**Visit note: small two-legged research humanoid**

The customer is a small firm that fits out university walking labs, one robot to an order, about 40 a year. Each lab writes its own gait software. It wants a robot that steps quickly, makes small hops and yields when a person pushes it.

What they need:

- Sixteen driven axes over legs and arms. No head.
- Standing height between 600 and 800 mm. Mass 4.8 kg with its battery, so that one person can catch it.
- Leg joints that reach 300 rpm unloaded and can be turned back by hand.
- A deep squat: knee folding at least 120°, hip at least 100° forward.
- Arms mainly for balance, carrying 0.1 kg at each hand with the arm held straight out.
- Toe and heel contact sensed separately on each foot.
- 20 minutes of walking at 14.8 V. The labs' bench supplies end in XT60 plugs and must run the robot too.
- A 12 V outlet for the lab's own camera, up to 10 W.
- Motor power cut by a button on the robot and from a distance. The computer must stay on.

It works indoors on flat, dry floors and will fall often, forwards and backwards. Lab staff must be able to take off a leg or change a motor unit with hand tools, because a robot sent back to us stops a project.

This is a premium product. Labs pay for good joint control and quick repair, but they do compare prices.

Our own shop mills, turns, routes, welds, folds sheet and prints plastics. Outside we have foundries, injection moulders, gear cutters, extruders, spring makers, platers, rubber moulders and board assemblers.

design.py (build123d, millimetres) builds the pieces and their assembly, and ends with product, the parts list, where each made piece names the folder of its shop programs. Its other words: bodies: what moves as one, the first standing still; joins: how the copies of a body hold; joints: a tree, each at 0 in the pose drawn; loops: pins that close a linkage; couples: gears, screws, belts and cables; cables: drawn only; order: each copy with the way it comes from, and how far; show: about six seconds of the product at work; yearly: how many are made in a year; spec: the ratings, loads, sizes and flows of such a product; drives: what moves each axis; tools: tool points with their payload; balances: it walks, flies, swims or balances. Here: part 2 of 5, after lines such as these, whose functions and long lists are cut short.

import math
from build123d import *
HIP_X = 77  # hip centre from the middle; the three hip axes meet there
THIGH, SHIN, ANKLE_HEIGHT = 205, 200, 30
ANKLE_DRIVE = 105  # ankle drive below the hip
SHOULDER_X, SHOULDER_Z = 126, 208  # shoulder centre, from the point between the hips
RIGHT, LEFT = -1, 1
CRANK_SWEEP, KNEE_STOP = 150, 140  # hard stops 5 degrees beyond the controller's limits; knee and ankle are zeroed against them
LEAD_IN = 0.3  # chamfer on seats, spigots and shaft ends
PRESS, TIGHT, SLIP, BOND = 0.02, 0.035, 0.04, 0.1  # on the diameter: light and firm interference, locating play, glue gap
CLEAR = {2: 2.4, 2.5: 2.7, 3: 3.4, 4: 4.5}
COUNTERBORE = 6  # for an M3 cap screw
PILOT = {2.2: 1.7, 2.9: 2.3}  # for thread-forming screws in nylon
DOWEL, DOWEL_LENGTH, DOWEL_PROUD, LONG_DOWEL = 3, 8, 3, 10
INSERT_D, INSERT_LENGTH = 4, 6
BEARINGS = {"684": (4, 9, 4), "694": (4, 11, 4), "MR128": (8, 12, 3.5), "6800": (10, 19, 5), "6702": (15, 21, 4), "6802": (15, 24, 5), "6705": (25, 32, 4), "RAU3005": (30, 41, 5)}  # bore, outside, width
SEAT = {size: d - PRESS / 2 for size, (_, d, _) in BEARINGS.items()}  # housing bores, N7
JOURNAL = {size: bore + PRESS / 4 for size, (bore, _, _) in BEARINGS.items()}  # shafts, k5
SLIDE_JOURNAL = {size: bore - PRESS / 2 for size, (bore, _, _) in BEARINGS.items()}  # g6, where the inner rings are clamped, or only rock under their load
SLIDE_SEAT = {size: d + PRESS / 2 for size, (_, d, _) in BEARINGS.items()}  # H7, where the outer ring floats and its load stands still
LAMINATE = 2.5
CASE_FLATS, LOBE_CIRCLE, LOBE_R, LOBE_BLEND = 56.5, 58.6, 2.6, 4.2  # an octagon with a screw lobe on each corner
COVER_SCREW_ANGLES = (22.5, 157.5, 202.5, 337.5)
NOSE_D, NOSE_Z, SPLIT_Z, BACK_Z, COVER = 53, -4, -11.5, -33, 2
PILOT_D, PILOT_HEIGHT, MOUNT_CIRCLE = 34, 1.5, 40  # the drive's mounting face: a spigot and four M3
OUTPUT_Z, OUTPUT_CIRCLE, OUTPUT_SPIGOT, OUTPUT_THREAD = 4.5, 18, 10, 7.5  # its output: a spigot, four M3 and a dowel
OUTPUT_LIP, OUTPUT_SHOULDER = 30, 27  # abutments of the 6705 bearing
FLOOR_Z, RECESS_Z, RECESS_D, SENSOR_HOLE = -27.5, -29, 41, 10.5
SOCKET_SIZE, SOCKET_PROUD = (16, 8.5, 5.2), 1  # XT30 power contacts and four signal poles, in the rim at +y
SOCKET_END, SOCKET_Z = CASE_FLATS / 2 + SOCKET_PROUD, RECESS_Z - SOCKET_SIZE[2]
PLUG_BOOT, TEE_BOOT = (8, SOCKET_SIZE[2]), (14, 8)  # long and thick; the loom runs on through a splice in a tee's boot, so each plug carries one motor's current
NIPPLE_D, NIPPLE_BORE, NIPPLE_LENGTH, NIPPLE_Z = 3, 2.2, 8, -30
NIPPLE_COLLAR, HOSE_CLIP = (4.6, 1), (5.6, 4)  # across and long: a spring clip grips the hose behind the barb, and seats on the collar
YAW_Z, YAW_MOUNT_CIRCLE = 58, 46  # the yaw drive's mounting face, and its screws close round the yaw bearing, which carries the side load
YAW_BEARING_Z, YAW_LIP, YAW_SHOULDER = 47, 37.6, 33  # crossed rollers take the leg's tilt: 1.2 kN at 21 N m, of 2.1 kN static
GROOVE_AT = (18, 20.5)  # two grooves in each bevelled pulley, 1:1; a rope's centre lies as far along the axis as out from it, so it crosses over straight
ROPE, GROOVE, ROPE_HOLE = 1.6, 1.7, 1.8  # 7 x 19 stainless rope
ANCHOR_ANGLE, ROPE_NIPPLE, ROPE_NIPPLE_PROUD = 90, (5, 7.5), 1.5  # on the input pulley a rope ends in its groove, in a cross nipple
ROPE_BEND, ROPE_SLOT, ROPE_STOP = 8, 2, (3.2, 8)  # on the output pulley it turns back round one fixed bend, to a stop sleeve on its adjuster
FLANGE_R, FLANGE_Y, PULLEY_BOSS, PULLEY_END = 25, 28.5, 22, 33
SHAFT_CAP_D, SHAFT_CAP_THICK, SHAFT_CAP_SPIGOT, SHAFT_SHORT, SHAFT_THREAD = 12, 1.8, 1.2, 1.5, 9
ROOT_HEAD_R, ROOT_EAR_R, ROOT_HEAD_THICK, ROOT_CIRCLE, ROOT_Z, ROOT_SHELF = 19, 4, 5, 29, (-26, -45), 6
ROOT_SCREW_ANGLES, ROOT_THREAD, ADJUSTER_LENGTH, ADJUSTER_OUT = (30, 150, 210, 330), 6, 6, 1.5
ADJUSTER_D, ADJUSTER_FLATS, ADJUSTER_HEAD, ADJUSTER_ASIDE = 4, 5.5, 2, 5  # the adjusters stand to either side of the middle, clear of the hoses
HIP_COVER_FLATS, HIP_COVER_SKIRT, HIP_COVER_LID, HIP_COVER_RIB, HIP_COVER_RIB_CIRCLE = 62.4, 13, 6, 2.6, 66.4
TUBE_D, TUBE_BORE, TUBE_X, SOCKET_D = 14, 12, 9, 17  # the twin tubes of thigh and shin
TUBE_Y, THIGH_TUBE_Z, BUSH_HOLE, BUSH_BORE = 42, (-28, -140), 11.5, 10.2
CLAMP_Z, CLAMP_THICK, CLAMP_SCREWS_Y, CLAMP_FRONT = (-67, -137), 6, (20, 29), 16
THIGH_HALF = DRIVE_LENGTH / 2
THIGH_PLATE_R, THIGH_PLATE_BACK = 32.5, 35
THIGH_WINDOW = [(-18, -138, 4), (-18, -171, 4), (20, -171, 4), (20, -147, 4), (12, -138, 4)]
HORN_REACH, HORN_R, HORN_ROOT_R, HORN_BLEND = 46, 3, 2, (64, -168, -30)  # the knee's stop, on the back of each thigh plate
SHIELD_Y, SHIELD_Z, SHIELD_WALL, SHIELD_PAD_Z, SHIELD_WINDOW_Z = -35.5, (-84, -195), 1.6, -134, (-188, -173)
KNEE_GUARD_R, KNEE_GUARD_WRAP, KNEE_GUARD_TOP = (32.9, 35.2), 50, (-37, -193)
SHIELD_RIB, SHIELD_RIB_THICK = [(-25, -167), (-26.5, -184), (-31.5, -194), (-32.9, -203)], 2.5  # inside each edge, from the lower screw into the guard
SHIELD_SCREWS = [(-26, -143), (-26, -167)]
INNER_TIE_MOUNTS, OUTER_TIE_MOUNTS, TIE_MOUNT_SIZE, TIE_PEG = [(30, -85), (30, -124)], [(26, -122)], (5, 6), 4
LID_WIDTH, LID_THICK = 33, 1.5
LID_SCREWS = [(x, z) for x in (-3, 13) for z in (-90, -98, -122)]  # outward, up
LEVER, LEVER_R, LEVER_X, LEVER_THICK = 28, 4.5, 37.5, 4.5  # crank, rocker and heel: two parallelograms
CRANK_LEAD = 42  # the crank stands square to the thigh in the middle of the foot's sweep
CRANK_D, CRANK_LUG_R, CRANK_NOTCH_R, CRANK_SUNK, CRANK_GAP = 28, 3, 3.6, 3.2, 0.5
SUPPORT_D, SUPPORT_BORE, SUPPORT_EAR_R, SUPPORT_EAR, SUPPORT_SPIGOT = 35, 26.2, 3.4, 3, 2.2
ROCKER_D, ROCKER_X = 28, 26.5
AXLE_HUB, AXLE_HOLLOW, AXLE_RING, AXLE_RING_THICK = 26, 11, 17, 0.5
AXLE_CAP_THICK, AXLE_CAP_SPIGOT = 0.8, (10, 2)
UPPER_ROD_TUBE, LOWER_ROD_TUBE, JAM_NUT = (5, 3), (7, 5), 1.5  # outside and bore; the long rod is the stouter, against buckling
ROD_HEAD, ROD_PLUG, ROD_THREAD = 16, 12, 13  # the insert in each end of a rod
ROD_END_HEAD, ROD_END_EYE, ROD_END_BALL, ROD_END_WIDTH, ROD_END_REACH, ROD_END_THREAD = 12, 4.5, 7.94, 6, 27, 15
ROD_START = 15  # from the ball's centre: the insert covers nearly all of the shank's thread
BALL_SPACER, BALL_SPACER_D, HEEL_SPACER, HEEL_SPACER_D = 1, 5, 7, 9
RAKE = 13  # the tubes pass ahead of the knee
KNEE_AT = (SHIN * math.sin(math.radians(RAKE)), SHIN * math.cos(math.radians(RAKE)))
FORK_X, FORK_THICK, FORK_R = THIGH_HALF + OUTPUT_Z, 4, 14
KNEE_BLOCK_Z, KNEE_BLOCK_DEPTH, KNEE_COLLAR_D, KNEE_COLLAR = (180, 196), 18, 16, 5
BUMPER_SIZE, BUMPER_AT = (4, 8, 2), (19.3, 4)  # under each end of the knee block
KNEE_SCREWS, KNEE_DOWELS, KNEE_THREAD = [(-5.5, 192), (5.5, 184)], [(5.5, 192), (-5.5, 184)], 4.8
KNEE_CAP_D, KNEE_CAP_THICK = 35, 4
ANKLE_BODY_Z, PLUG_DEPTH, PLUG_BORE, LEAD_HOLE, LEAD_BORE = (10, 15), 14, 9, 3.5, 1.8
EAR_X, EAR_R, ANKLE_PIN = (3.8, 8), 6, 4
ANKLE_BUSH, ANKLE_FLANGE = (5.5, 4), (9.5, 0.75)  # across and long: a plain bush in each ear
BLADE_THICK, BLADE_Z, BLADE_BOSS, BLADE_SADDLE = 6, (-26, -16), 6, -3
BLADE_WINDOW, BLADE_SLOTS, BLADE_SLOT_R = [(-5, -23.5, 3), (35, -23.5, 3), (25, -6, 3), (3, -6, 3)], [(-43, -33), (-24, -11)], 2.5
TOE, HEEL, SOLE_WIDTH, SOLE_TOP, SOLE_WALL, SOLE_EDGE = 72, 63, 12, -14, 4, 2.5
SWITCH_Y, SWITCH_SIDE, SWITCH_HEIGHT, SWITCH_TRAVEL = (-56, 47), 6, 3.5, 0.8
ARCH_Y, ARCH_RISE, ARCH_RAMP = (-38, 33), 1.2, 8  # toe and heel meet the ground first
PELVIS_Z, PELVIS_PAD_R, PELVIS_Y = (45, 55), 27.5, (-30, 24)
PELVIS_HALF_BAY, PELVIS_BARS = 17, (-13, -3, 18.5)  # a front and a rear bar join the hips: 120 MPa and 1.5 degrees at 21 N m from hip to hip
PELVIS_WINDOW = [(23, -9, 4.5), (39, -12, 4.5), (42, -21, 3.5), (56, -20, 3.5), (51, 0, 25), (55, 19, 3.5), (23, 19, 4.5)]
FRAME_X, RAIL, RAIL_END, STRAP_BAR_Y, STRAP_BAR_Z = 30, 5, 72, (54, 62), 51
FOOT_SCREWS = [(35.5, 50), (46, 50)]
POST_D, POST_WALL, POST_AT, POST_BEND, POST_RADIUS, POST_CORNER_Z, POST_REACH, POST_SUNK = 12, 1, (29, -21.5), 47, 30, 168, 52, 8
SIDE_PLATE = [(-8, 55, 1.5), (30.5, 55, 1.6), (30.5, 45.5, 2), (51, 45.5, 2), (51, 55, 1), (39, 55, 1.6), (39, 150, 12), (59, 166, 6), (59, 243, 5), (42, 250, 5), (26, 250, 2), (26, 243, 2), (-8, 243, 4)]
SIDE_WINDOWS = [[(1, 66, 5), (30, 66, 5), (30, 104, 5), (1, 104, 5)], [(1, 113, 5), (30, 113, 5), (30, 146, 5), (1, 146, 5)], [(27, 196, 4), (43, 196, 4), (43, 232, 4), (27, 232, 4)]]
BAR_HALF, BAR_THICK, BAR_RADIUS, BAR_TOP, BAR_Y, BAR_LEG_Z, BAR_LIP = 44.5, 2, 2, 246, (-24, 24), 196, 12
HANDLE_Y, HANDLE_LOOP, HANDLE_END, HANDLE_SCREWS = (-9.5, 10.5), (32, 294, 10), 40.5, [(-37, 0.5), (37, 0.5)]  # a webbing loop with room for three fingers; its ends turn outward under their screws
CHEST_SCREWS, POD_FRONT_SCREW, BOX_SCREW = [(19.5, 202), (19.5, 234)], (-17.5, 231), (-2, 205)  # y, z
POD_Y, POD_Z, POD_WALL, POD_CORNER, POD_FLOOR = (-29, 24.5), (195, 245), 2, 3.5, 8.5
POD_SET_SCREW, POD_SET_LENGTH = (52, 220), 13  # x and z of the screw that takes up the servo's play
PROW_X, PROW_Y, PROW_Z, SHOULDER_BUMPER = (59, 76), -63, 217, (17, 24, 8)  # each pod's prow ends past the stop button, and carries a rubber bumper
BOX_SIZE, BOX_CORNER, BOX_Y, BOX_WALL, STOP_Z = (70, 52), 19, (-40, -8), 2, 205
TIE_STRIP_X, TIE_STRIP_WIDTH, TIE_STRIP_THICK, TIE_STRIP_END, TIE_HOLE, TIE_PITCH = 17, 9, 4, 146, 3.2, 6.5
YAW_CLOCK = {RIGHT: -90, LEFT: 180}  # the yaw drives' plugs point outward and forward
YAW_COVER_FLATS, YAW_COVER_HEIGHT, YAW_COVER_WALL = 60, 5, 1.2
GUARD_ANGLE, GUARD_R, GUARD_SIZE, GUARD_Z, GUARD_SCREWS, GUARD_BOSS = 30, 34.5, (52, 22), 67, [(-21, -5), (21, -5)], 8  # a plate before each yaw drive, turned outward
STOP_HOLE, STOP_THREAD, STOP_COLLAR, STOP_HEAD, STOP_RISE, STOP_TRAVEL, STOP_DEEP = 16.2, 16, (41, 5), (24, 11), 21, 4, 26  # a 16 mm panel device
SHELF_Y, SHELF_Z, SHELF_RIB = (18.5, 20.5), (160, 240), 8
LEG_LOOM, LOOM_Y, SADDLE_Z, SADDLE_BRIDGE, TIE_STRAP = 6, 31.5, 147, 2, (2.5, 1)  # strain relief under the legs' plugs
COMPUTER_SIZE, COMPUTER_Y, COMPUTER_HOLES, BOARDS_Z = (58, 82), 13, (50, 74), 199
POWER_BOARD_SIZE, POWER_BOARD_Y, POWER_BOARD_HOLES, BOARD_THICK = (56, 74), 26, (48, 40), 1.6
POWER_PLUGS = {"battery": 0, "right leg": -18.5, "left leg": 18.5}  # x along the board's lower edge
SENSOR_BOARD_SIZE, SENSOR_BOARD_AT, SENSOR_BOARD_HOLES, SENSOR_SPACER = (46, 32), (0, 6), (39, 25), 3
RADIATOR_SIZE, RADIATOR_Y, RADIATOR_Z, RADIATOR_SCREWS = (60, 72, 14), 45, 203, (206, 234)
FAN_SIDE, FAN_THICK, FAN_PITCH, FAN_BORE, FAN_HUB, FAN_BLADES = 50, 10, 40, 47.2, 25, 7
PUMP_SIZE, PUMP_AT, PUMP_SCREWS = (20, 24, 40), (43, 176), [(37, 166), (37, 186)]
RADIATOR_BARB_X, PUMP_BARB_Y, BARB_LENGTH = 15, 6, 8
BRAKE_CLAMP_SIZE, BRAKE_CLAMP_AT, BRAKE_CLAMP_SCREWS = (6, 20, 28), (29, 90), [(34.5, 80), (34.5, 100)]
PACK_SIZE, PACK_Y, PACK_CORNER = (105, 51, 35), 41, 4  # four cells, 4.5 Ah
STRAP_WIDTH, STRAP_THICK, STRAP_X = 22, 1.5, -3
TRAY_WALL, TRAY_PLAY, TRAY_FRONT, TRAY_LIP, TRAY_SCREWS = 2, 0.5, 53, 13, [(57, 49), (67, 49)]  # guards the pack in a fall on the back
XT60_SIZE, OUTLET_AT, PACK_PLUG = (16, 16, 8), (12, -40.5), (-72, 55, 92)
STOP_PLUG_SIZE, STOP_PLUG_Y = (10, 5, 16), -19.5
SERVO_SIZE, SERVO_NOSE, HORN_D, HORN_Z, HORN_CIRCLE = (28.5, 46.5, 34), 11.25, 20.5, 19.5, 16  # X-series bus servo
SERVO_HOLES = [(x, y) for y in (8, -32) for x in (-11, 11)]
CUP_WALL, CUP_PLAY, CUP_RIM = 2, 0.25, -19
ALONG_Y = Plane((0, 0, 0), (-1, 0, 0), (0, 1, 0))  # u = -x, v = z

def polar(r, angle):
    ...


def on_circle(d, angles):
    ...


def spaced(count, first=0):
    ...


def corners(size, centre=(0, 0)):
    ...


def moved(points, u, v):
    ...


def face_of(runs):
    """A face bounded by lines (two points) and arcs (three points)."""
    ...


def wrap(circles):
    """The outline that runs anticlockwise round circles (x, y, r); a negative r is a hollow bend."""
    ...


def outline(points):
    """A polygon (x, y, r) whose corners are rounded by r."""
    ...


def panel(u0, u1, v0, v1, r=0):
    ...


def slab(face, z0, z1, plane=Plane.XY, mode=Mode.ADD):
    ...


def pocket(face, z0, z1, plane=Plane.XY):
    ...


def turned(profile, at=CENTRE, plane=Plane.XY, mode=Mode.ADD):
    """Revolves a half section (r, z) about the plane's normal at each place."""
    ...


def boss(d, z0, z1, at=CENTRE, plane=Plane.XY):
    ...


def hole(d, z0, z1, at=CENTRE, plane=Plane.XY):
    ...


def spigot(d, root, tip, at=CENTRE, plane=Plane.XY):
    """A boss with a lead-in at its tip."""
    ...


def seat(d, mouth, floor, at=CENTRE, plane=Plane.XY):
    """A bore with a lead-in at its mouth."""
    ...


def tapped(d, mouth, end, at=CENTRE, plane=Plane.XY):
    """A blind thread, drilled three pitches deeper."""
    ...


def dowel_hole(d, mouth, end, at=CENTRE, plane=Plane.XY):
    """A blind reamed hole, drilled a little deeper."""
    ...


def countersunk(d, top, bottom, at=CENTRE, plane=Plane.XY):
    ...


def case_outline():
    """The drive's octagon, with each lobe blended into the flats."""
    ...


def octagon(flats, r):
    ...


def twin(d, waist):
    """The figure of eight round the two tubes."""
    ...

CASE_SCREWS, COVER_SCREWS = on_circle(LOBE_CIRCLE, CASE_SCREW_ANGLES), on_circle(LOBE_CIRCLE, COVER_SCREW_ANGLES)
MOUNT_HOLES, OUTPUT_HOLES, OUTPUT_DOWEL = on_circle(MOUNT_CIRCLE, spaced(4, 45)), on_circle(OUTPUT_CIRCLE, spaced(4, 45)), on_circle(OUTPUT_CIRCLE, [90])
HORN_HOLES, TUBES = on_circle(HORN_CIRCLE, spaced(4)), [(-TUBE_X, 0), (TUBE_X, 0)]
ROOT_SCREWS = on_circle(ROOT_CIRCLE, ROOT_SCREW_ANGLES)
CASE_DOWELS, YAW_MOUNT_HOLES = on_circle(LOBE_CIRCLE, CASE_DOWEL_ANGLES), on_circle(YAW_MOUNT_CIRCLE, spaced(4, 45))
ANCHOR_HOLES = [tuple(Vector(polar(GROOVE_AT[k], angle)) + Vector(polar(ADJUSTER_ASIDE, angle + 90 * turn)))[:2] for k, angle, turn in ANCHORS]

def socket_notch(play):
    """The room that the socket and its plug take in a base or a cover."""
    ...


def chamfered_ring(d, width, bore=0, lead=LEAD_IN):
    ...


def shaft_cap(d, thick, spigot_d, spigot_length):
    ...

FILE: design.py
def make_cable_adjuster():
    """Slotted, so that it slips over a finished rope."""
    with BuildPart() as adjuster:
        spigot(ADJUSTER_D, 0, -ADJUSTER_LENGTH)
        slab(outline([(*polar(ADJUSTER_FLATS / math.sqrt(3), a), 0) for a in spaced(6)]), 0, ADJUSTER_HEAD)
        hole(ROPE_HOLE, -ADJUSTER_LENGTH, ADJUSTER_HEAD)
        pocket(panel(-ROPE / 2, ROPE / 2, 0, ADJUSTER_FLATS), -ADJUSTER_LENGTH, ADJUSTER_HEAD)
    return adjuster.part


def make_rope_nipple():
    d, length = ROPE_NIPPLE
    with BuildPart() as nipple:
        turned(chamfered_ring(d, length))
        hole(ROPE, -d, d, [(0, ROPE_NIPPLE_PROUD)], ALONG_Y)
    return nipple.part


def make_rope_stop():
    """Swaged on the rope's end; it passes the core of the adjuster's tapped hole."""
    with BuildPart() as stop:
        turned(chamfered_ring(*ROPE_STOP))
        hole(ROPE, 0, ROPE_STOP[1])
    return stop.part


def make_thigh_root():
    sockets, back, half = Plane((0, TUBE_Y, 0)), FLANGE_Y + ROOT_HEAD_THICK, TUBE_X + SOCKET_D / 2
    with BuildPart() as root:
        ears = [(side * ADJUSTER_ASIDE, GROOVE_AT[1], ROOT_EAR_R) for side in (LEFT, RIGHT)]
        slab(wrap([(0, 0, ROOT_HEAD_R), *ears, (0, 0, ROOT_HEAD_R), (-half, ROOT_Z[0], 0), (half, ROOT_Z[0], 0)]), FLANGE_Y, back, ALONG_Y)
        slab(wrap([(TUBE_X, 0, SOCKET_D / 2), (-TUBE_X, 0, SOCKET_D / 2)]), ROOT_Z[0], ROOT_Z[0] - ROOT_SHELF, sockets)
        slab(panel(-half, half, FLANGE_Y, TUBE_Y), ROOT_Z[0], ROOT_Z[0] - ROOT_SHELF)
        slab(twin(SOCKET_D, 3.2), *ROOT_Z, sockets)
        seat(TUBE_D + BOND, ROOT_Z[1], THIGH_TUBE_Z[0], TUBES, sockets)
        hole(BUSH_HOLE, *ROOT_Z, TUBES, sockets)
        seat(PULLEY_BOSS, FLANGE_Y, back, plane=ALONG_Y)
        hole(CLEAR[3], FLANGE_Y, back, ROOT_SCREWS, ALONG_Y)
        hole(ADJUSTER_D, FLANGE_Y, back, ANCHOR_HOLES, ALONG_Y)
    return root.part


def make_hip_cover():
    """A cap over the drive's back, notched for its plug."""
    back, inside = BACK_Z - HIP_COVER_LID, LOBE_CIRCLE * math.cos(math.radians(22.5)) + 2 * LOBE_R + 0.6
    rim = BACK_Z + HIP_COVER_SKIRT
    with BuildPart() as cover:
        slab(octagon(HIP_COVER_FLATS, 4.5), back, rim)
        chamfer(cover.faces().sort_by(Axis.Z)[0].edges(), 1.5)
        boss(HIP_COVER_RIB, back + 1.5, rim, on_circle(HIP_COVER_RIB_CIRCLE, spaced(8, 22.5)))
        pocket(octagon(inside, 3), BACK_Z, rim)
        hole(RECESS_D + 10, back + 1.4, BACK_Z)
        pocket(socket_notch(CUP_PLAY), SOCKET_Z - CUP_PLAY, rim)
        hole(CLEAR[2.5] + 0.1, back, BACK_Z, COVER_SCREWS)
        hole(5.2, back, BACK_Z - COVER, COVER_SCREWS)
    return cover.part


# ================================================================ thigh
def make_thigh_clamp():
    front = CLAMP_FRONT - TUBE_Y
    with BuildPart() as clamp:
        slab(wrap([(TUBE_X, 0, THIGH_HALF - TUBE_X), (-TUBE_X, 0, THIGH_HALF - TUBE_X), (1 - THIGH_HALF, front + 1, 1), (THIGH_HALF - 1, front + 1, 1)]), -CLAMP_THICK / 2, CLAMP_THICK / 2)
        seat(TUBE_D + BOND, CLAMP_THICK / 2, -CLAMP_THICK / 2, TUBES)
        pocket(panel(6 - THIGH_HALF, THIGH_HALF - 6, front - 5, -TUBE_D / 2 - 3, 3.5), -CLAMP_THICK / 2, CLAMP_THICK / 2)
        hole(3, -THIGH_HALF, THIGH_HALF, [(y - TUBE_Y, 0) for y in CLAMP_SCREWS_Y], Plane.YZ)
    return clamp.part


CLAMP_SCREWS = [(y, z) for y in CLAMP_SCREWS_Y for z in CLAMP_Z]
KNEE_MOUNT_HOLES = on_circle(MOUNT_CIRCLE, spaced(4))  # the knee drive is clocked 45 degrees


def knee_horn():
    """The circles that shape the horn, whose lower edge the knee block's bumper meets at the knee's stop."""
    edge = KNEE_AT[1] - KNEE_BLOCK_Z[0] + BUMPER_SIZE[2]
    folded = lambda across, along: tuple(Vector(-across, -along).rotate(Axis.Z, KNEE_STOP + RAKE) - Vector(0, THIGH))[:2]
    root = math.sqrt((THIGH_PLATE_R + HORN_ROOT_R + 0.01) ** 2 - (edge - HORN_ROOT_R) ** 2)
    return [(*folded(root, edge - HORN_ROOT_R), -HORN_ROOT_R), (*folded(HORN_REACH, edge + HORN_R), HORN_R), HORN_BLEND]


def thigh_plate(outer):
    """outer is the side of the robot that an outer plate faces, or 0 for an inner plate."""
    ankle, knee, ear = (0, -ANKLE_DRIVE), (0, -THIGH), 6
    with BuildPart() as plate:
        slab(wrap([(*knee, THIGH_PLATE_R), *knee_horn(), (THIGH_PLATE_BACK - ear, CLAMP_Z[1], ear), (THIGH_PLATE_BACK - ear, CLAMP_Z[0], ear), (CLAMP_SCREWS_Y[0], CLAMP_Z[0], ear), (*ankle, THIGH_PLATE_R)]), 0, LAMINATE)
        pocket(outline(THIGH_WINDOW), 0, LAMINATE)
        hole(CLEAR[3], 0, LAMINATE, SHIELD_SCREWS + CLAMP_SCREWS * (not outer))
        hole(TIE_PEG, 0, LAMINATE, OUTER_TIE_MOUNTS if outer else INNER_TIE_MOUNTS)
        if outer:
            hole(PILOT_D + BOND, 0, LAMINATE, [ankle])
            hole(CLEAR[3], 0, LAMINATE, moved(MOUNT_HOLES, *ankle))
            countersunk(3, *((LAMINATE, 0) if outer == LEFT else (0, LAMINATE)), CLAMP_SCREWS)  # flush, where the lower rod passes
            hole(AXLE_HUB + BOND, 0, LAMINATE, [knee])
            hole(CLEAR[2.5], 0, LAMINATE, moved(COVER_SCREWS + CASE_SCREWS, *knee))
        else:
            hole(PILOT_D + BOND, 0, LAMINATE, [knee])
            hole(CLEAR[3], 0, LAMINATE, moved(KNEE_MOUNT_HOLES, *knee))
            hole(RECESS_D + 4, 0, LAMINATE, [ankle])
            hole(CLEAR[2.5], 0, LAMINATE, moved(COVER_SCREWS, *ankle))
    return plate.part


def make_left_outer_thigh_plate():
    return thigh_plate(outer=LEFT)


def make_right_outer_thigh_plate():
    return thigh_plate(outer=RIGHT)


def make_inner_thigh_plate():
    return thigh_plate(outer=0)


def make_left_thigh_shield():
    """Closes the thigh's front between the drives, and wraps round the knee as its guard."""
    top, bottom, inside = *SHIELD_Z, SHIELD_Y + SHIELD_WALL
    pad, half = -LOBE_CIRCLE / 2 - 1, THIGH_HALF - BOND
    inner, outer = ([Vector(polar(r, 180 + a)) - Vector(0, THIGH) for a in (0, KNEE_GUARD_WRAP / 2, KNEE_GUARD_WRAP)] for r in KNEE_GUARD_R)
    brow = -KNEE_GUARD_R[0], KNEE_GUARD_TOP[1]
    with BuildPart() as shield:
        slab(outline([(SHIELD_Y, top, 2), (SHIELD_Y, bottom, 0), (inside, bottom, 0), (inside, SHIELD_PAD_Z, 0), (pad, SHIELD_PAD_Z, 0), (pad, top, 0.5)]), -half, half, Plane.YZ)
        slab(face_of([[KNEE_GUARD_TOP, outer[0]], outer, [outer[2], inner[2]], inner[::-1], [inner[0], brow], [brow, KNEE_GUARD_TOP]]), -THIGH_HALF - LAMINATE, THIGH_HALF + LAMINATE, Plane.YZ)
        slab(panel(-7, 7, SHIELD_WINDOW_Z[0] - 3, SHIELD_PAD_Z), inside, inside + 1.5, ALONG_Y)
        for y, z in SHIELD_SCREWS:
            slab(wrap([(y, z, 3.3), (inside - 0.5, z + 2.3, 1), (inside - 0.5, z - 2.3, 1)]), -THIGH_HALF, THIGH_HALF, Plane.YZ)
        for side in (RIGHT, LEFT):
            slab(outline([(y, z, 0) for y, z in [(inside - 0.5, SHIELD_RIB[0][1]), *SHIELD_RIB, (inside - 0.5, SHIELD_RIB[-1][1])]]), side * half, side * (half - SHIELD_RIB_THICK), Plane.YZ)
        hole(PILOT[2.9], -THIGH_HALF, THIGH_HALF, SHIELD_SCREWS, Plane.YZ)
        pocket(panel(-5.5, 5.5, SHIELD_WINDOW_Z[0] - 1.5, SHIELD_PAD_Z, 1), SHIELD_Y, SHIELD_Y + 1.5, ALONG_Y)
        pocket(panel(-5.5, 5.5, *SHIELD_WINDOW_Z, 1), SHIELD_Y, pad, ALONG_Y)
        hole(PILOT[2.2], SHIELD_Y, pad, [(-x, z) for x, z in LID_SCREWS], ALONG_Y)
    return shield.part


def make_right_thigh_shield():
    return mirror(make_left_thigh_shield(), Plane.YZ)


def make_tie_mount():
    side, height = TIE_MOUNT_SIZE
    with BuildPart() as mount:
        slab(panel(-side / 2, side / 2, -side / 2, side / 2, 1), 0, height)
        spigot(TIE_PEG - BOND, 0, -LAMINATE)
        pocket(panel(-1.4, 1.4, 2.5, 3.8), -side / 2, side / 2, Plane.YZ)
    return mount.part


def make_thigh_lid():
    with BuildPart() as lid:
        slab(outline([(-LID_WIDTH / 2, SHIELD_Z[0], 2), (-LID_WIDTH / 2, SHIELD_PAD_Z + 5, 3), (0, SHIELD_PAD_Z, 20), (LID_WIDTH / 2, SHIELD_PAD_Z + 5, 3), (LID_WIDTH / 2, SHIELD_Z[0], 2)]), 0, LID_THICK)
        hole(CLEAR[2], 0, LID_THICK, LID_SCREWS)
    return lid.part


def nestled(a, b, r):
    """The hollow bend of radius r between two circles that overlap, on the right of the way from a to b."""
    near, far, apart = a[2] + r + 0.01, b[2] + r + 0.01, math.dist(a[:2], b[:2])
    angle = math.degrees(math.atan2(b[1] - a[1], b[0] - a[0]) - math.acos((near ** 2 + apart ** 2 - far ** 2) / (2 * near * apart)))
    return (*moved([polar(near, angle)], *a[:2])[0], -r)


SUPPORT_TOP = LEVER_X - LEVER_THICK - CRANK_GAP

SUPPORT_POSTS, SUPPORT_EARS = MOUNT_HOLES[:2], MOUNT_HOLES[2:]  # the rear two stand tall, as the crank's stops
CRANK_LUG_ANGLE = 135 - CRANK_SWEEP / 2 - 2 * math.degrees(math.asin((CRANK_LUG_R + SUPPORT_EAR_R) / MOUNT_CIRCLE))


def make_ankle_crank():
    """z from the drive's output face; the arm points along -y, and a lug on each flank meets a post of the support."""
    top, hub = LEVER_X - FORK_X, (0, 0, CRANK_D / 2)
    first, second = [(*at, CRANK_LUG_R) for at in on_circle(MOUNT_CIRCLE, (270 - CRANK_LUG_ANGLE, 270 + CRANK_LUG_ANGLE))]
    with BuildPart() as crank:
        slab(wrap([hub, nestled(hub, first, CRANK_NOTCH_R), first, (0, -LEVER, LEVER_R), second, nestled(second, hub, CRANK_NOTCH_R)]), top - LEVER_THICK, top)
        boss(OUTPUT_SHOULDER, SUPPORT_TOP - FORK_X, top - LEVER_THICK)
        spigot(JOURNAL["6705"], SUPPORT_TOP - FORK_X, 0)
        seat(OUTPUT_SPIGOT, 0, top)
        hole(CLEAR[3], 0, top, OUTPUT_HOLES)
        hole(COUNTERBORE, top - CRANK_SUNK, top, OUTPUT_HOLES)
        hole(4, 0, top, on_circle(OUTPUT_CIRCLE, (0, 180, 270)))
        hole(6, top - LEVER_THICK, top, on_circle(MOUNT_CIRCLE - 3, (249, 291)))
        hole(DOWEL + PRESS, 0, top, OUTPUT_DOWEL)
        hole(3, top - LEVER_THICK, top, [(0, -LEVER)])
    return crank.part


def eared_ring(ears):
    """The support's barrel with those ears, each blended in."""
    barrel, circles = (0, 0, SUPPORT_D / 2), []
    for at in ears:
        ear = (*at, SUPPORT_EAR_R)
        circles += [barrel, nestled(barrel, ear, 2.2), ear, nestled(ear, barrel, 2.2)]
    return wrap(circles)


def make_crank_support():
    """The red barrel on the thigh: it holds the crank's outer bearing. z from the outer plate's face; +y points back."""
    base = THIGH_HALF + LAMINATE
    rim, posts, width = SUPPORT_TOP - base, LEVER_X - base, BEARINGS["6705"][2]
    with BuildPart() as support:
        slab(eared_ring(MOUNT_HOLES), 0, SUPPORT_EAR)
        slab(eared_ring(SUPPORT_POSTS), SUPPORT_EAR, rim)
        boss(2 * SUPPORT_EAR_R, rim, posts, SUPPORT_POSTS)
        spigot(OUTPUT_LIP - SLIP, 0, -SUPPORT_SPIGOT)
        hole(SLIDE_SEAT["6705"], rim - width, rim)
        hole(SLIDE_SEAT["6705"] + LEAD_IN, rim - LEAD_IN, rim)  # a stepped lead-in, as the posts leave no room for a chamfer mill
        hole(OUTPUT_LIP, 1.5, rim)
        hole(SUPPORT_BORE, -SUPPORT_SPIGOT, rim)
        hole(CLEAR[3], 0, posts, MOUNT_HOLES)
        hole(COUNTERBORE, SUPPORT_EAR, rim, SUPPORT_EARS)
    return support.part


ROCKER_SPREAD = 90 - CRANK_LEAD / 2  # each arm from the rocker's middle line, which points along +y


def make_knee_rocker():
    top, (_, bearing_d, width) = LEVER_X - ROCKER_X, BEARINGS["6802"]
    pins = on_circle(2 * LEVER, (90 - ROCKER_SPREAD, 90 + ROCKER_SPREAD))
    with BuildPart() as rocker:
        boss(ROCKER_D - 1, 0, top)
        slab(wrap([(0, 0, ROCKER_D / 2), (*pins[0], LEVER_R), (0, ROCKER_D / 2 - 5, 7), (*pins[1], LEVER_R)]), top - LEVER_THICK, top)
        seat(SEAT["6802"], 0, width)
        seat(SEAT["6802"], top, top - width)
        hole(bearing_d - 2, 0, top)
        hole(3, top - LEVER_THICK, top, pins)
    return rocker.part


def make_knee_axle():
    """z from the inside of the outer thigh plate. Its flange is the knee drive's lid, screwed metal to metal on the base."""
    shoulder, end, (recess_d, recess) = FORK_X - THIGH_HALF, LEVER_X - BOND - THIGH_HALF, AXLE_CAP_SPIGOT
    with BuildPart() as axle:
        slab(case_outline(), -COVER, 0)
        spigot(AXLE_HUB, 0, shoulder - AXLE_RING_THICK)
        boss(AXLE_RING, 0, shoulder)
        spigot(SLIDE_JOURNAL["6802"], 0, end)
        pocket(panel(-SOCKET_SIZE[0] / 2 - CUP_PLAY, SOCKET_SIZE[0] / 2 + CUP_PLAY, RECESS_D / 2 - 3, CASE_FLATS, 3.2), -COVER, 0)
        hole(AXLE_HOLLOW, -COVER, shoulder - 1)
        hole(recess_d + BOND, end - recess - 0.2, end)
        tapped(4, end - recess - 0.2, end - recess - SHAFT_THREAD)
        hole(CLEAR[2.5], -COVER, 0, COVER_SCREWS + CASE_SCREWS)
    return axle.part


def make_axle_cap():
    return shaft_cap(AXLE_RING + 0.5, AXLE_CAP_THICK, *AXLE_CAP_SPIGOT)


def make_axle_ring():
    return sleeve(AXLE_RING, BEARINGS["6802"][0] + BOND, AXLE_RING_THICK)


def sleeve(d, bore, length):
    with BuildPart() as tube:
        boss(d, 0, length)
        hole(bore, 0, length)
    return tube.part


UPPER_BALL_X = LEVER_X + BALL_SPACER + ROD_END_WIDTH / 2
LOWER_BALL_X = LEVER_X - LEVER_THICK - ROD_END_WIDTH / 2  # this ball bears on the rocker, with its spacer under the screw's head, so that the rod clears the thigh plate
HEEL_BALL_X = BLADE_THICK / 2 + HEEL_SPACER + ROD_END_WIDTH / 2
UPPER_ROD, LOWER_ROD = THIGH - ANKLE_DRIVE - 2 * ROD_START, round(math.hypot(SHIN, LOWER_BALL_X - HEEL_BALL_X) - 2 * ROD_START, 1)


def rod_insert(d, bore):
    """Bonded into a rod's carbon tube; it takes the ball link's shank."""
    with BuildPart() as insert:
        spigot(d, ROD_HEAD, 0)
        spigot(bore - BOND, ROD_HEAD, ROD_HEAD + ROD_PLUG)
        tapped(3, 0, ROD_THREAD)
    return insert.part


def make_rod_insert():
    return rod_insert(*UPPER_ROD_TUBE)


def make_lower_rod_insert():
    return rod_insert(*LOWER_ROD_TUBE)


def make_rod_end_body():
    with BuildPart() as body:
        boss(ROD_END_HEAD, -ROD_END_EYE / 2, ROD_END_EYE / 2, plane=ALONG_Y)
        fillet(body.edges().filter_by(GeomType.CIRCLE), 0.7)
        turned([(0, -5), (1.75, -5), (1.7, -6.5), (1.5, ROD_END_THREAD - ROD_END_REACH), (1.5, 0.5 - ROD_END_REACH), (1.15, -ROD_END_REACH), (0, -ROD_END_REACH)])
        Sphere(ROD_END_BALL / 2 + 0.03, mode=Mode.SUBTRACT)
    return body.part


def make_rod_end_ball():
    with BuildPart() as ball:
        Sphere(ROD_END_BALL / 2)
        Box(2 * ROD_END_BALL, 2 * ROD_END_BALL, ROD_END_WIDTH, mode=Mode.INTERSECT)
        hole(3, -ROD_END_WIDTH, ROD_END_WIDTH)
    return ball.part


# ================================================================ shin and foot
def knee_cheek(driven):
    """y and z of the shin's tubes are its x and y."""
    corner, u = 3.5, KNEE_BLOCK_DEPTH / 2 - 3.5
    low, high = KNEE_BLOCK_Z[0] + corner, KNEE_BLOCK_Z[1] - corner
    with BuildPart() as cheek:
        slab(wrap([(*KNEE_AT, FORK_R), (-u, high, corner), (-u, low, corner)]), 0, FORK_THICK)
        pocket(wrap([(KNEE_AT[0] - 21, KNEE_AT[1] - 3, 6.5), (KNEE_AT[0] - 30, KNEE_AT[1] - 4.5, 5)]), 0, FORK_THICK)
        hole(CLEAR[3], 0, FORK_THICK, KNEE_SCREWS)
        hole(DOWEL + PRESS, 0, FORK_THICK, KNEE_DOWELS)
        if driven:
            hole(OUTPUT_SPIGOT, 0, FORK_THICK, [KNEE_AT])
            hole(CLEAR[3], 0, FORK_THICK, moved(OUTPUT_HOLES, *KNEE_AT))
            hole(DOWEL + PRESS, 0, FORK_THICK, moved(OUTPUT_DOWEL, *KNEE_AT))
        else:
            hole(BEARINGS["6702"][1] + PRESS, 0, FORK_THICK, [KNEE_AT])  # this bearing is bonded in
    return cheek.part


def make_driven_knee_cheek():
    return knee_cheek(driven=True)


def make_idle_knee_cheek():
    return knee_cheek(driven=False)


def make_knee_cap():
    with BuildPart() as cap:
        turned([(0, 0), (KNEE_CAP_D / 2, 0), (KNEE_CAP_D / 2, 1.5), (KNEE_CAP_D / 2 - KNEE_CAP_THICK + 1.5, KNEE_CAP_THICK), (0, KNEE_CAP_THICK)])
        hole(OUTPUT_SPIGOT, 0, KNEE_CAP_THICK)
        hole(CLEAR[3], 0, KNEE_CAP_THICK, OUTPUT_HOLES)
        hole(COUNTERBORE, KNEE_CAP_THICK - 2.5, KNEE_CAP_THICK, OUTPUT_HOLES)
    return cap.part


def make_knee_block():
    half = KNEE_BLOCK_DEPTH / 2
    with BuildPart() as block:
        slab(panel(-FORK_X, FORK_X, -half, half), *KNEE_BLOCK_Z)
        slab(twin(KNEE_COLLAR_D, 3.2), KNEE_BLOCK_Z[0] - KNEE_COLLAR, KNEE_BLOCK_Z[0])
        seat(TUBE_D + BOND, KNEE_BLOCK_Z[0] - KNEE_COLLAR, KNEE_BLOCK_Z[1] - 1, TUBES)
        hole(BUSH_HOLE, *KNEE_BLOCK_Z, TUBES)
        for side in (RIGHT, LEFT):
            tapped(3, side * FORK_X, side * (FORK_X - KNEE_THREAD), KNEE_SCREWS, Plane.YZ)
            dowel_hole(DOWEL - PRESS, side * FORK_X, side * (FORK_X - DOWEL_LENGTH + DOWEL_PROUD), KNEE_DOWELS, Plane.YZ)
    return block.part


FORK_LEADS = [(side * (TUBE_X + 2), 0) for side in (RIGHT, LEFT)]


def make_ankle_fork():
    low, high = ANKLE_BODY_Z
    with BuildPart() as fork:
        slab(wrap([(TUBE_X, 0, TUBE_D / 2), (-TUBE_X, 0, TUBE_D / 2)]), low, high)
        spigot(TUBE_BORE - BOND, high, high + PLUG_DEPTH, TUBES)
        for side in (RIGHT, LEFT):
            slab(outline([(-EAR_R, low, 0), (-EAR_R, -EAR_R, EAR_R), (EAR_R, -EAR_R, EAR_R), (EAR_R, low, 0)]), side * EAR_X[0], side * EAR_X[1], Plane.YZ)
        hole(PLUG_BORE, high - 2, high + PLUG_DEPTH, TUBES)
        hole(LEAD_HOLE, low, high, FORK_LEADS)
        hole(ANKLE_BUSH[0], -EAR_X[1], EAR_X[1], plane=Plane.YZ)
    return fork.part


def make_ankle_bush():
    """The flange lies on z = 0, between ear and blade."""
    (d, length), (flange_d, flange) = ANKLE_BUSH, ANKLE_FLANGE
    with BuildPart() as bush:
        boss(flange_d, 0, flange)
        spigot(d + PRESS, 0, flange - length)
        hole(ANKLE_PIN + SLIP, flange - length, flange)
    return bush.part


def make_foot_blade():
    """y and z of the foot are its x and y. Its ends stand clear of the sole, which gives there and works the switches."""
    (low, high), front, back = BLADE_Z, SOLE_WALL - TOE, HEEL - SOLE_WALL
    raised, lift = low + SWITCH_TRAVEL, SWITCH_SIDE / 2 + 1.6
    notch = lambda y: [(y - lift, low, 0), (y - lift, raised + SWITCH_HEIGHT, 1.6), (y + lift, raised + SWITCH_HEIGHT, 1.6), (y + lift, low, 0)]
    with BuildPart() as blade:
        slab(outline([(front, raised, 4), (ARCH_Y[0] - 6, raised, 10), (ARCH_Y[0], low, 10), (ARCH_Y[1], low, 10), (ARCH_Y[1] + 6, raised, 10), (back, raised, 4), (back, high, 4),
                      (LEVER + 10, high, 6), (LEVER + 3.5, LEVER_R, 4.5), (LEVER - 3.5, LEVER_R, 4.5), (LEVER / 2, BLADE_SADDLE, 8), (4, BLADE_BOSS, 6), (-4, BLADE_BOSS, 6), (-15, high, 12), (front, high, 4)]), 0, BLADE_THICK)
        for y in SWITCH_Y:
            pocket(outline(notch(y)), 0, BLADE_THICK)
            hole(LEAD_HOLE, raised, high, [(-y, BLADE_THICK / 2)], ALONG_Y)
        pocket(outline(BLADE_WINDOW), 0, BLADE_THICK)
        for ends in BLADE_SLOTS:
            pocket(wrap([(y, (low + high) / 2, BLADE_SLOT_R) for y in ends]), 0, BLADE_THICK)
        hole(ANKLE_PIN - PRESS, 0, BLADE_THICK)
        hole(3, 0, BLADE_THICK, [(LEVER, 0)])
    return blade.part


def make_sole():
    """Bonded along its arch only, so that the ground lifts toe and heel against the switches."""
    r, ground, (front, back) = (SOLE_TOP + ANKLE_HEIGHT) / 2 - 0.5, -ANKLE_HEIGHT, ARCH_Y
    arch = [(front - ARCH_RAMP, ground, 20), (front, ground + ARCH_RISE, 20), (back, ground + ARCH_RISE, 20), (back + ARCH_RAMP, ground, 20)]
    with BuildPart() as sole:
        slab(outline([(-TOE, ground, r), *arch, (HEEL, ground, r), (HEEL, SOLE_TOP, r), (-TOE, SOLE_TOP, r)]), -SOLE_WIDTH / 2, SOLE_WIDTH / 2, Plane.YZ)
        fillet([e for side in (0, -1) for e in sole.faces().sort_by(Axis.X)[side].edges()], SOLE_EDGE)
        pocket(outline([(SOLE_WALL - TOE, 0, 0), (SOLE_WALL - TOE, BLADE_Z[0], 4.5), (HEEL - SOLE_WALL, BLADE_Z[0], 4.5), (HEEL - SOLE_WALL, 0, 0)]), -BLADE_THICK / 2, BLADE_THICK / 2, Plane.YZ)
    return sole.part


def make_foot_switch():
    with BuildPart() as switch:
        slab(panel(-SWITCH_SIDE / 2, SWITCH_SIDE / 2, -SWITCH_SIDE / 2, SWITCH_SIDE / 2, 0.4), SWITCH_TRAVEL, SWITCH_TRAVEL + SWITCH_HEIGHT)
        boss(3.5, 0, SWITCH_TRAVEL)
    return switch.part


# ================================================================ torso
POSTS = [(side * POST_AT[0], POST_AT[1]) for side in (RIGHT, LEFT)]
HIPS = [(side * HIP_X, 0) for side in (RIGHT, LEFT)]
SENSOR_SCREWS = corners(SENSOR_BOARD_HOLES, SENSOR_BOARD_AT)


def symmetric(points):
    """A whole outline from its half at +x."""
    return points + [(-x, y, r) for x, y, r in points[::-1]]


def make_pelvis():
    (low, high), (front, back), inner = PELVIS_Z, PELVIS_Y, FRAME_X - RAIL
    with BuildPart() as pelvis:
        slab(wrap([(HIP_X, 0, PELVIS_PAD_R), (-HIP_X, 0, PELVIS_PAD_R), (-POST_AT[0], front + 8.5, 8.5), (POST_AT[0], front + 8.5, 8.5)]), low, high)
        slab(outline(symmetric([(FRAME_X, back, 0), (FRAME_X, RAIL_END, 2), (inner, RAIL_END, 2), (inner, STRAP_BAR_Y[1], 4.5)])), low, high)
        fillet([e for e in pelvis.edges().filter_by(Axis.Z) if abs(abs(e.center().X) - FRAME_X) < 0.1 and abs(e.center().Y - PELVIS_PAD_R) < 0.1], 2.8)
        pocket(panel(-inner, inner, PELVIS_PAD_R, STRAP_BAR_Y[0], 4.5), low, high)
        pocket(panel(-PELVIS_HALF_BAY - 3, PELVIS_HALF_BAY + 3, front - 5, PELVIS_BARS[0], 4.5), low, high)
        pocket(panel(-PELVIS_HALF_BAY, PELVIS_HALF_BAY, *PELVIS_BARS[1:], 4.5), low, high)
        pocket(panel(-inner, inner, PELVIS_PAD_R + 4, RAIL_END + 6, 4.5), low, STRAP_BAR_Z)
        for side in (RIGHT, LEFT):
            pocket(outline([(side * x, y, r) for x, y, r in PELVIS_WINDOW]), low, high)
            hole(3, side * inner, side * FRAME_X, FOOT_SCREWS + TRAY_SCREWS, Plane.YZ)
        seat(SEAT["RAU3005"], high, YAW_BEARING_Z, HIPS)
        hole(YAW_LIP, low, high, HIPS)
        countersunk(3, low, high, [p for hip in HIPS for p in moved(YAW_MOUNT_HOLES, *hip)])
        seat(POST_D + BOND, high, high - POST_SUNK, POSTS)
        tapped(2.5, high, high - 6.5, SENSOR_SCREWS)
    return pelvis.part


def make_pack_tray():
    """A wall behind the pack and a lip at each end, screwed to the pelvis's rails; the strap passes inside the wall."""
    floor, rear, end = PELVIS_Z[1], PACK_Y + PACK_SIZE[1], PACK_SIZE[0] / 2 + TRAY_PLAY
    wall, low, top = rear + STRAP_THICK + TRAY_PLAY, floor - TRAY_WALL, floor + PACK_SIZE[2]
    with BuildPart() as tray:
        slab(outline(symmetric([(end + TRAY_WALL, low, 0), (end + TRAY_WALL, top, 6)])), wall, wall + TRAY_WALL, ALONG_Y)
        for side in (RIGHT, LEFT):
            slab(panel(TRAY_FRONT, wall, low, floor), side * FRAME_X, side * end, Plane.YZ)
            slab(outline([(TRAY_FRONT, low, 0), (wall, low, 0), (wall, top - 8, 0), (wall - 10, floor + TRAY_LIP, 4), (TRAY_FRONT, floor + TRAY_LIP, 4)]), side * end, side * (end + TRAY_WALL), Plane.YZ)
            slab(outline([(TRAY_FRONT, PELVIS_Z[0], 2), (RAIL_END, PELVIS_Z[0], 2), (wall + TRAY_WALL, low, 0), (wall + TRAY_WALL, floor, 0), (TRAY_FRONT, floor, 0)]), side * FRAME_X, side * (FRAME_X + LAMINATE), Plane.YZ)
            slab(panel(rear + TRAY_PLAY, wall, floor, top), side * FRAME_X, side * (FRAME_X + LAMINATE), Plane.YZ)
            hole(CLEAR[3], side * FRAME_X, side * (FRAME_X + LAMINATE), TRAY_SCREWS, Plane.YZ)
    return tray.part


def guard_plane(side):
    """On the yaw axis; its normal points through the guard, and its y is up."""
    angle = side * GUARD_ANGLE - 90
    return Plane((0, 0, GUARD_Z), (*polar(1, angle + 90), 0), (*polar(1, angle), 0))


def yaw_cover(side):
    """Closes the yaw drive; a bracket hangs from it and carries the guard."""
    back, plane, neck = YAW_Z - BACK_Z, guard_plane(side), 8
    lid, top, (u, v) = back + YAW_COVER_HEIGHT, back + COVER - GUARD_Z, GUARD_SCREWS[1]
    screws_at = on_circle(LOBE_CIRCLE, [a + YAW_CLOCK[side] for a in COVER_SCREW_ANGLES])
    with BuildPart() as cover:
        slab(octagon(YAW_COVER_FLATS, 4.5), back, lid)
        chamfer(cover.faces().sort_by(Axis.Z)[-1].edges(), 1)
        pocket(octagon(YAW_COVER_FLATS - 2 * YAW_COVER_WALL, 3.3), back, lid - YAW_COVER_WALL)
        boss(7.4, back, lid - YAW_COVER_WALL, screws_at)
        slab(panel(-neck, neck, top - COVER, top), LOBE_CIRCLE / 2, GUARD_R, plane)
        slab(outline(symmetric([(u + 3.5, v - 3.5, 3.4), (u + 3.5, v + 3.5, 3.4), (neck, v + 3.5, 3), (neck, top, 0)])), GUARD_R - COVER, GUARD_R, plane)
        boss(6, GUARD_R - GUARD_BOSS, GUARD_R, GUARD_SCREWS, plane)
        pocket(Rot(0, 0, -YAW_CLOCK[side]) * socket_notch(CUP_PLAY), YAW_Z - SOCKET_Z - TEE_BOOT[1] - CUP_PLAY, YAW_Z - SOCKET_Z + CUP_PLAY)
        hole(PILOT[2.9], GUARD_R - GUARD_BOSS, GUARD_R, GUARD_SCREWS, plane)
        hole(CLEAR[2.5] + 0.1, back, lid, screws_at)
        hole(5.2, back + COVER, lid, screws_at)
    return cover.part


def make_left_yaw_cover():
    return yaw_cover(LEFT)


def make_right_yaw_cover():
    return yaw_cover(RIGHT)


def make_yaw_guard():
    w, h = GUARD_SIZE[0] / 2, GUARD_SIZE[1] / 2
    with BuildPart() as guard:
        slab(panel(-w, w, -h, h, 4), 0, LID_THICK)
        hole(CLEAR[3], 0, LID_THICK, GUARD_SCREWS)
    return guard.part


POST_TANGENT = POST_RADIUS * math.tan(math.radians(POST_BEND / 2))
POST_RISE = POST_CORNER_Z - POST_TANGENT - (PELVIS_Z[1] - POST_SUNK)


def make_post():
    """Stands on z = 0 and bends toward +x."""
    along = Vector(math.sin(math.radians(POST_BEND)), 0, math.cos(math.radians(POST_BEND)))
    corner = Vector(0, 0, POST_RISE + POST_TANGENT)
    with BuildPart() as post:
        with BuildLine() as path:
            Line((0, 0, 0), (0, 0, POST_RISE))
            TangentArc((0, 0, POST_RISE), corner + along * POST_TANGENT, tangent=(0, 0, 1))
            Line(corner + along * POST_TANGENT, corner + along * POST_REACH)
        with BuildSketch():
            Circle(POST_D / 2)
            Circle(POST_D / 2 - POST_WALL, mode=Mode.SUBTRACT)
        sweep(path=path.line)
    return post.part


RADIATOR_HOLES = [(RADIATOR_Y + RADIATOR_SIZE[2] / 2, z) for z in RADIATOR_SCREWS]


def make_side_plate():
    with BuildPart() as plate:
        slab(outline(SIDE_PLATE), 0, LAMINATE)
        for window in SIDE_WINDOWS:
            pocket(outline(window), 0, LAMINATE)
        hole(CLEAR[3], 0, LAMINATE, FOOT_SCREWS + CHEST_SCREWS + RADIATOR_HOLES + PUMP_SCREWS + BRAKE_CLAMP_SCREWS + [BOX_SCREW])
        hole(20, 0, LAMINATE, [(8, 167), (5, 222)])
        hole(12, 0, LAMINATE, [(12, 187)])
    return plate.part


def make_top_bar():
    """A bent channel from shoulder to shoulder, with a lip along its front."""
    (front, back), t, r = BAR_Y, BAR_THICK, BAR_RADIUS
    start, lip_half = front + t + r, BAR_HALF - t - r - t
    with BuildPart() as bar:
        slab(outline(symmetric([(BAR_HALF, BAR_TOP, r + t), (BAR_HALF, BAR_LEG_Z, 0), (BAR_HALF - t, BAR_LEG_Z, 0), (BAR_HALF - t, BAR_TOP - t, r)])), front + t, back, ALONG_Y)
        pocket(panel(-lip_half - t, lip_half + t, front, start + 1), BAR_TOP - t, BAR_TOP)
        slab(outline([(start + 1, BAR_TOP, 0), (front, BAR_TOP, r + t), (front, BAR_TOP - BAR_LIP, 0), (front + t, BAR_TOP - BAR_LIP, 0), (front + t, BAR_TOP - t, r), (start + 1, BAR_TOP - t, 0)]), -lip_half, lip_half, Plane.YZ)
        for side in (RIGHT, LEFT):
            pocket(panel(*sorted((side * 3, side * 30)), -11, 19, 4), BAR_TOP - t, BAR_TOP)
            through = side * (BAR_HALF - t), side * BAR_HALF
            hole(CLEAR[3], *through, CHEST_SCREWS, Plane.YZ)
            hole(4.22, *through, [POD_FRONT_SCREW], Plane.YZ)  # M3 clinch nut
            pocket(panel(-11.5, 11.5, BAR_LEG_Z - 12, SHOULDER_Z + 24, 8), *through, Plane.YZ)
        hole(4.22, BAR_TOP - t, BAR_TOP, HANDLE_SCREWS)  # M3 clinch nuts
    return bar.part


def post_socket():
    return Plane((POST_AT[0], POST_AT[1], POST_CORNER_Z), (0, 1, 0), (math.sin(math.radians(POST_BEND)), 0, math.cos(math.radians(POST_BEND))))


POD_X = BAR_HALF + SERVO_SIZE[2] + POD_WALL
POD_SERVO_HOLES = [(x, SHOULDER_Z - y) for x, y in SERVO_HOLES]


def make_left_shoulder_pod():
    width, length, _ = SERVO_SIZE
    half, low = width / 2 + CUP_PLAY, SHOULDER_Z - SERVO_NOSE - CUP_PLAY
    with BuildPart() as pod:
        slab(panel(*POD_Y, *POD_Z), BAR_HALF, POD_X, Plane.YZ)
        fillet([e for e in pod.edges() if e.center().X > BAR_HALF + 1 or e.center().Y < POD_Y[0] + 1], POD_CORNER)
        slab(outline([(POD_Y[0] + 1, PROW_Z - 17, 0), (POD_Y[0] + 1, PROW_Z + 17, 0), (PROW_Y, PROW_Z + 13, 1), (PROW_Y, PROW_Z - 13, 1)]), *PROW_X, Plane.YZ)
        for z in (PROW_Z - 10.5, PROW_Z + 1.5):
            pocket(panel(PROW_Y + 5, POD_Y[0] - 4, z, z + 9, 2.5), *PROW_X, Plane.YZ)
        pocket(panel(-half, half, low, low + length + 2 * CUP_PLAY), BAR_HALF, POD_X - POD_WALL, Plane.YZ)
        pocket(panel(POD_Y[0] + 1.6, -half - 1.2, 211, POD_FRONT_SCREW[1] - 4.5, 2), BAR_HALF, PROW_X[0], Plane.YZ)  # solid behind the prow
        pocket(panel(POD_Y[0] + 1.6, -half - 1.2, POD_FRONT_SCREW[1] + 4.5, POD_Z[1] - 1.6, 2.4), BAR_HALF, POD_X - POD_WALL, Plane.YZ)
        pocket(panel(half + 1.2, POD_Y[1] - 1.6, CHEST_SCREWS[0][1] + 4.5, CHEST_SCREWS[1][1] - 4.5, 2), BAR_HALF, POD_X - POD_WALL, Plane.YZ)
        set_screw = [(-POD_SET_SCREW[0], POD_SET_SCREW[1])]
        boss(7.5, POD_Y[0] + 1, -half - 0.6, set_screw, ALONG_Y)
        hole(PILOT[2.9], POD_Y[0], 0, set_screw, ALONG_Y)
        hole(COUNTERBORE, POD_Y[0], -width / 2 - POD_SET_LENGTH, set_screw, ALONG_Y)
        hole(HORN_D + 1.5, BAR_HALF, POD_X, [(0, SHOULDER_Z)], Plane.YZ)
        hole(CLEAR[2.5] + 0.1, BAR_HALF, POD_X, POD_SERVO_HOLES, Plane.YZ)
        hole(CLEAR[3], BAR_HALF, POD_X, CHEST_SCREWS + [(POD_FRONT_SCREW[0], POD_FRONT_SCREW[1])], Plane.YZ)
        hole(COUNTERBORE + 0.2, BAR_HALF + POD_FLOOR, POD_X, CHEST_SCREWS + [POD_FRONT_SCREW], Plane.YZ)
        hole(POST_D + 2 * BOND, POST_TANGENT, POST_REACH, plane=post_socket())
    return pod.part


def make_right_shoulder_pod():
    return mirror(make_left_shoulder_pod(), Plane.YZ)


def make_shoulder_bumper():
    """Bonded on the tip of a pod's prow."""
    return block(SHOULDER_BUMPER, 2)

def make_stop_box():
    """Carries the stop button; two pierced strips below it take the cable ties."""
    (front, back), w, h = BOX_Y, BOX_SIZE[0] / 2, BOX_SIZE[1] / 2
    with BuildPart() as box:
        slab(panel(-w, w, STOP_Z - h, STOP_Z + h, BOX_CORNER), front, back, ALONG_Y)
        fillet(box.faces().sort_by(Axis.Y)[0].edges(), 4)
        pocket(panel(BOX_WALL - w, w - BOX_WALL, STOP_Z - h + BOX_WALL, STOP_Z + h - BOX_WALL, BOX_CORNER - BOX_WALL), front + BOX_WALL + 2, back, ALONG_Y)
        hole(2 * h - 10, front + BOX_WALL, back, [(0, STOP_Z)], ALONG_Y)
        hole(STOP_HOLE, front, back, [(0, STOP_Z)], ALONG_Y)
        for side in (RIGHT, LEFT):
            slab(outline([(back - 4, BOX_SCREW[1] - 6, 0), (BOX_SCREW[0] + 5, BOX_SCREW[1] - 6, 4), (BOX_SCREW[0] + 5, BOX_SCREW[1] + 6, 4), (back - 4, BOX_SCREW[1] + 6, 0)]), side * (FRAME_X + LAMINATE), side * w, Plane.YZ)
            u = side * TIE_STRIP_X
            slab(panel(u - TIE_STRIP_WIDTH / 2, u + TIE_STRIP_WIDTH / 2, TIE_STRIP_END, STOP_Z - h + 1.8, 1), back - TIE_STRIP_THICK, back, ALONG_Y)
            hole(TIE_HOLE, back - TIE_STRIP_THICK, back, [(u, TIE_STRIP_END + TIE_PITCH * (k + 0.8)) for k in range(4)], ALONG_Y)
        hole(CLEAR[3], -w, w, [BOX_SCREW], Plane.YZ)
        hole(9, STOP_Z + h - 6, STOP_Z + h, [(OUTLET_AT[0], OUTLET_AT[1] + 11)])
        hole(4.5, STOP_Z - h, STOP_Z - h + 6, [(0, STOP_PLUG_Y)])
    return box.part


LOOM_X, SADDLE_Y = [POWER_PLUGS["right leg"], POWER_PLUGS["left leg"]], LOOM_Y - LEG_LOOM / 2
COMPUTER_SCREWS, POWER_SCREWS = corners(COMPUTER_HOLES, (0, BOARDS_Z)), corners(POWER_BOARD_HOLES, (0, BOARDS_Z))


def make_board_shelf():
    """Spaces the side plates; the computer stands on its front and the power board on its back."""
    with BuildPart() as shelf:
        slab(panel(-FRAME_X, FRAME_X, SHELF_Z[0] - 2, SHELF_Z[1], 2), *SHELF_Y, ALONG_Y)
        for low, high in ((168, 196), (208, 228)):
            pocket(panel(-17, 17, low, high, 5), *SHELF_Y, ALONG_Y)
        boss(SHELF_RIB, -FRAME_X, FRAME_X, CHEST_SCREWS, Plane.YZ)
        for x in LOOM_X:  # a saddle for each leg's loom, pierced for its tie
            low, high, slot, flanks = SADDLE_Z - 4, SADDLE_Z + 4, (TIE_STRAP[0] + 1) / 2, (x - LEG_LOOM / 2, x + LEG_LOOM / 2)
            slab(outline([(SHELF_Y[0], low, 1), (SADDLE_Y, low, 1), (SADDLE_Y, high, 1), (SHELF_Y[1], SHELF_Z[0], 0), (SHELF_Y[0], SHELF_Z[0], 0)]), *flanks, Plane.YZ)
            pocket(panel(SADDLE_Y - SADDLE_BRIDGE - 2 * TIE_STRAP[1], SADDLE_Y - SADDLE_BRIDGE, SADDLE_Z - slot, SADDLE_Z + slot), *flanks, Plane.YZ)
        boss(6, COMPUTER_Y, SHELF_Y[1], COMPUTER_SCREWS, ALONG_Y)
        boss(6, SHELF_Y[0], POWER_BOARD_Y, POWER_SCREWS, ALONG_Y)
        hole(PILOT[2.2], COMPUTER_Y, COMPUTER_Y + 5.5, COMPUTER_SCREWS, ALONG_Y)
        hole(PILOT[2.2], POWER_BOARD_Y - 6, POWER_BOARD_Y, POWER_SCREWS, ALONG_Y)
        for side in (RIGHT, LEFT):
            hole(INSERT_D, side * FRAME_X, side * (FRAME_X - INSERT_LENGTH - 2.5), CHEST_SCREWS, Plane.YZ)
    return shelf.part


def cable_tie(loop):
    """Drawn closed round the circles of loop; the loom runs along z through the origin, and the head lies at +y."""
    (width, thick), r = TIE_STRAP, LEG_LOOM / 2
    with BuildPart() as tie:
        slab(wrap([(u, v, k + thick) for u, v, k in loop]), -width / 2, width / 2)
        slab(panel(-2.5, 2.5, r, r + 3.6, 1), -2.35, 2.35)
        pocket(wrap(loop), -width, width)
    return tie.part


def make_loom_tie():
    r = LEG_LOOM / 2
    return cable_tie([(0, 0, r), (-r, -r - SADDLE_BRIDGE, 0.01), (r, -r - SADDLE_BRIDGE, 0.01)])


THIGH_LOOM_Y = TUBE_Y + (SOCKET_D + LEG_LOOM) / 2


def make_thigh_tie():
    return cable_tie([(0, 0, LEG_LOOM / 2), (0, TUBE_Y - THIGH_LOOM_Y, TUBE_D / 2)])


def circuit_board(size, holes):
    with BuildPart() as board:
        slab(panel(-size[0] / 2, size[0] / 2, -size[1] / 2, size[1] / 2, 2), 0, BOARD_THICK)
        hole(CLEAR[2.5], 0, BOARD_THICK, corners(holes))
    return board.part


def make_power_board():
    return circuit_board(POWER_BOARD_SIZE, POWER_BOARD_HOLES)


def make_sensor_board():
    return circuit_board(SENSOR_BOARD_SIZE, SENSOR_BOARD_HOLES)


def make_computer():
    with BuildPart() as computer:
        add(circuit_board(COMPUTER_SIZE, COMPUTER_HOLES))
        slab(panel(-20, 20, -24, 26, 1), BOARD_THICK, 4)
        for k in range(-4, 5):  # heat sink
            slab(panel(4.8 * k - 0.6, 4.8 * k + 0.6, -24, 26), 4, 9.5)
        for u in (-14, 0, 14):  # USB sockets
            slab(panel(u - 6.5, u + 6.5, -COMPUTER_SIZE[1] / 2, -28), BOARD_THICK, 8)
    return computer.part


def make_radiator():
    w, h, t = RADIATOR_SIZE[0] / 2, RADIATOR_SIZE[1] / 2, RADIATOR_SIZE[2]
    with BuildPart() as radiator:
        slab(panel(-w, w, -h, h, 2), 0, t)
        for k in range(-3, 4):
            pocket(panel(5 * k - 1.8, 5 * k + 1.8, -24, 24), 0, t)
        for side in (RIGHT, LEFT):
            for d, length in ((NIPPLE_D, BARB_LENGTH), NIPPLE_COLLAR):
                boss(d, -h - length, -h, [(side * RADIATOR_BARB_X, t / 2)], ALONG_Y)
            hole(3, side * w, side * (w - 7), [(z - RADIATOR_Z, t / 2) for z in RADIATOR_SCREWS], Plane.YZ)
        hole(3, t - 7, t, corners((FAN_PITCH, FAN_PITCH)))
        boss(6, h, h + 2.5, [(0, t / 2)], ALONG_Y)  # bleed screw, at the highest point of the loop
    return radiator.part


def make_fan_frame():
    half = FAN_SIDE / 2
    with BuildPart() as frame:
        slab(panel(-half, half, -half, half, 4.2), 0, FAN_THICK)
        hole(FAN_BORE, 0, FAN_THICK)
        boss(FAN_HUB, 0, 2)
        for angle in spaced(3, -90):
            slab(panel(FAN_HUB / 2 - 1, FAN_BORE / 2 + 0.5, -1.9, 1.9), 0, 2, Plane.XY.rotated((0, 0, angle)))
        hole(CLEAR[3], 0, FAN_THICK, corners((FAN_PITCH, FAN_PITCH)))
    return frame.part
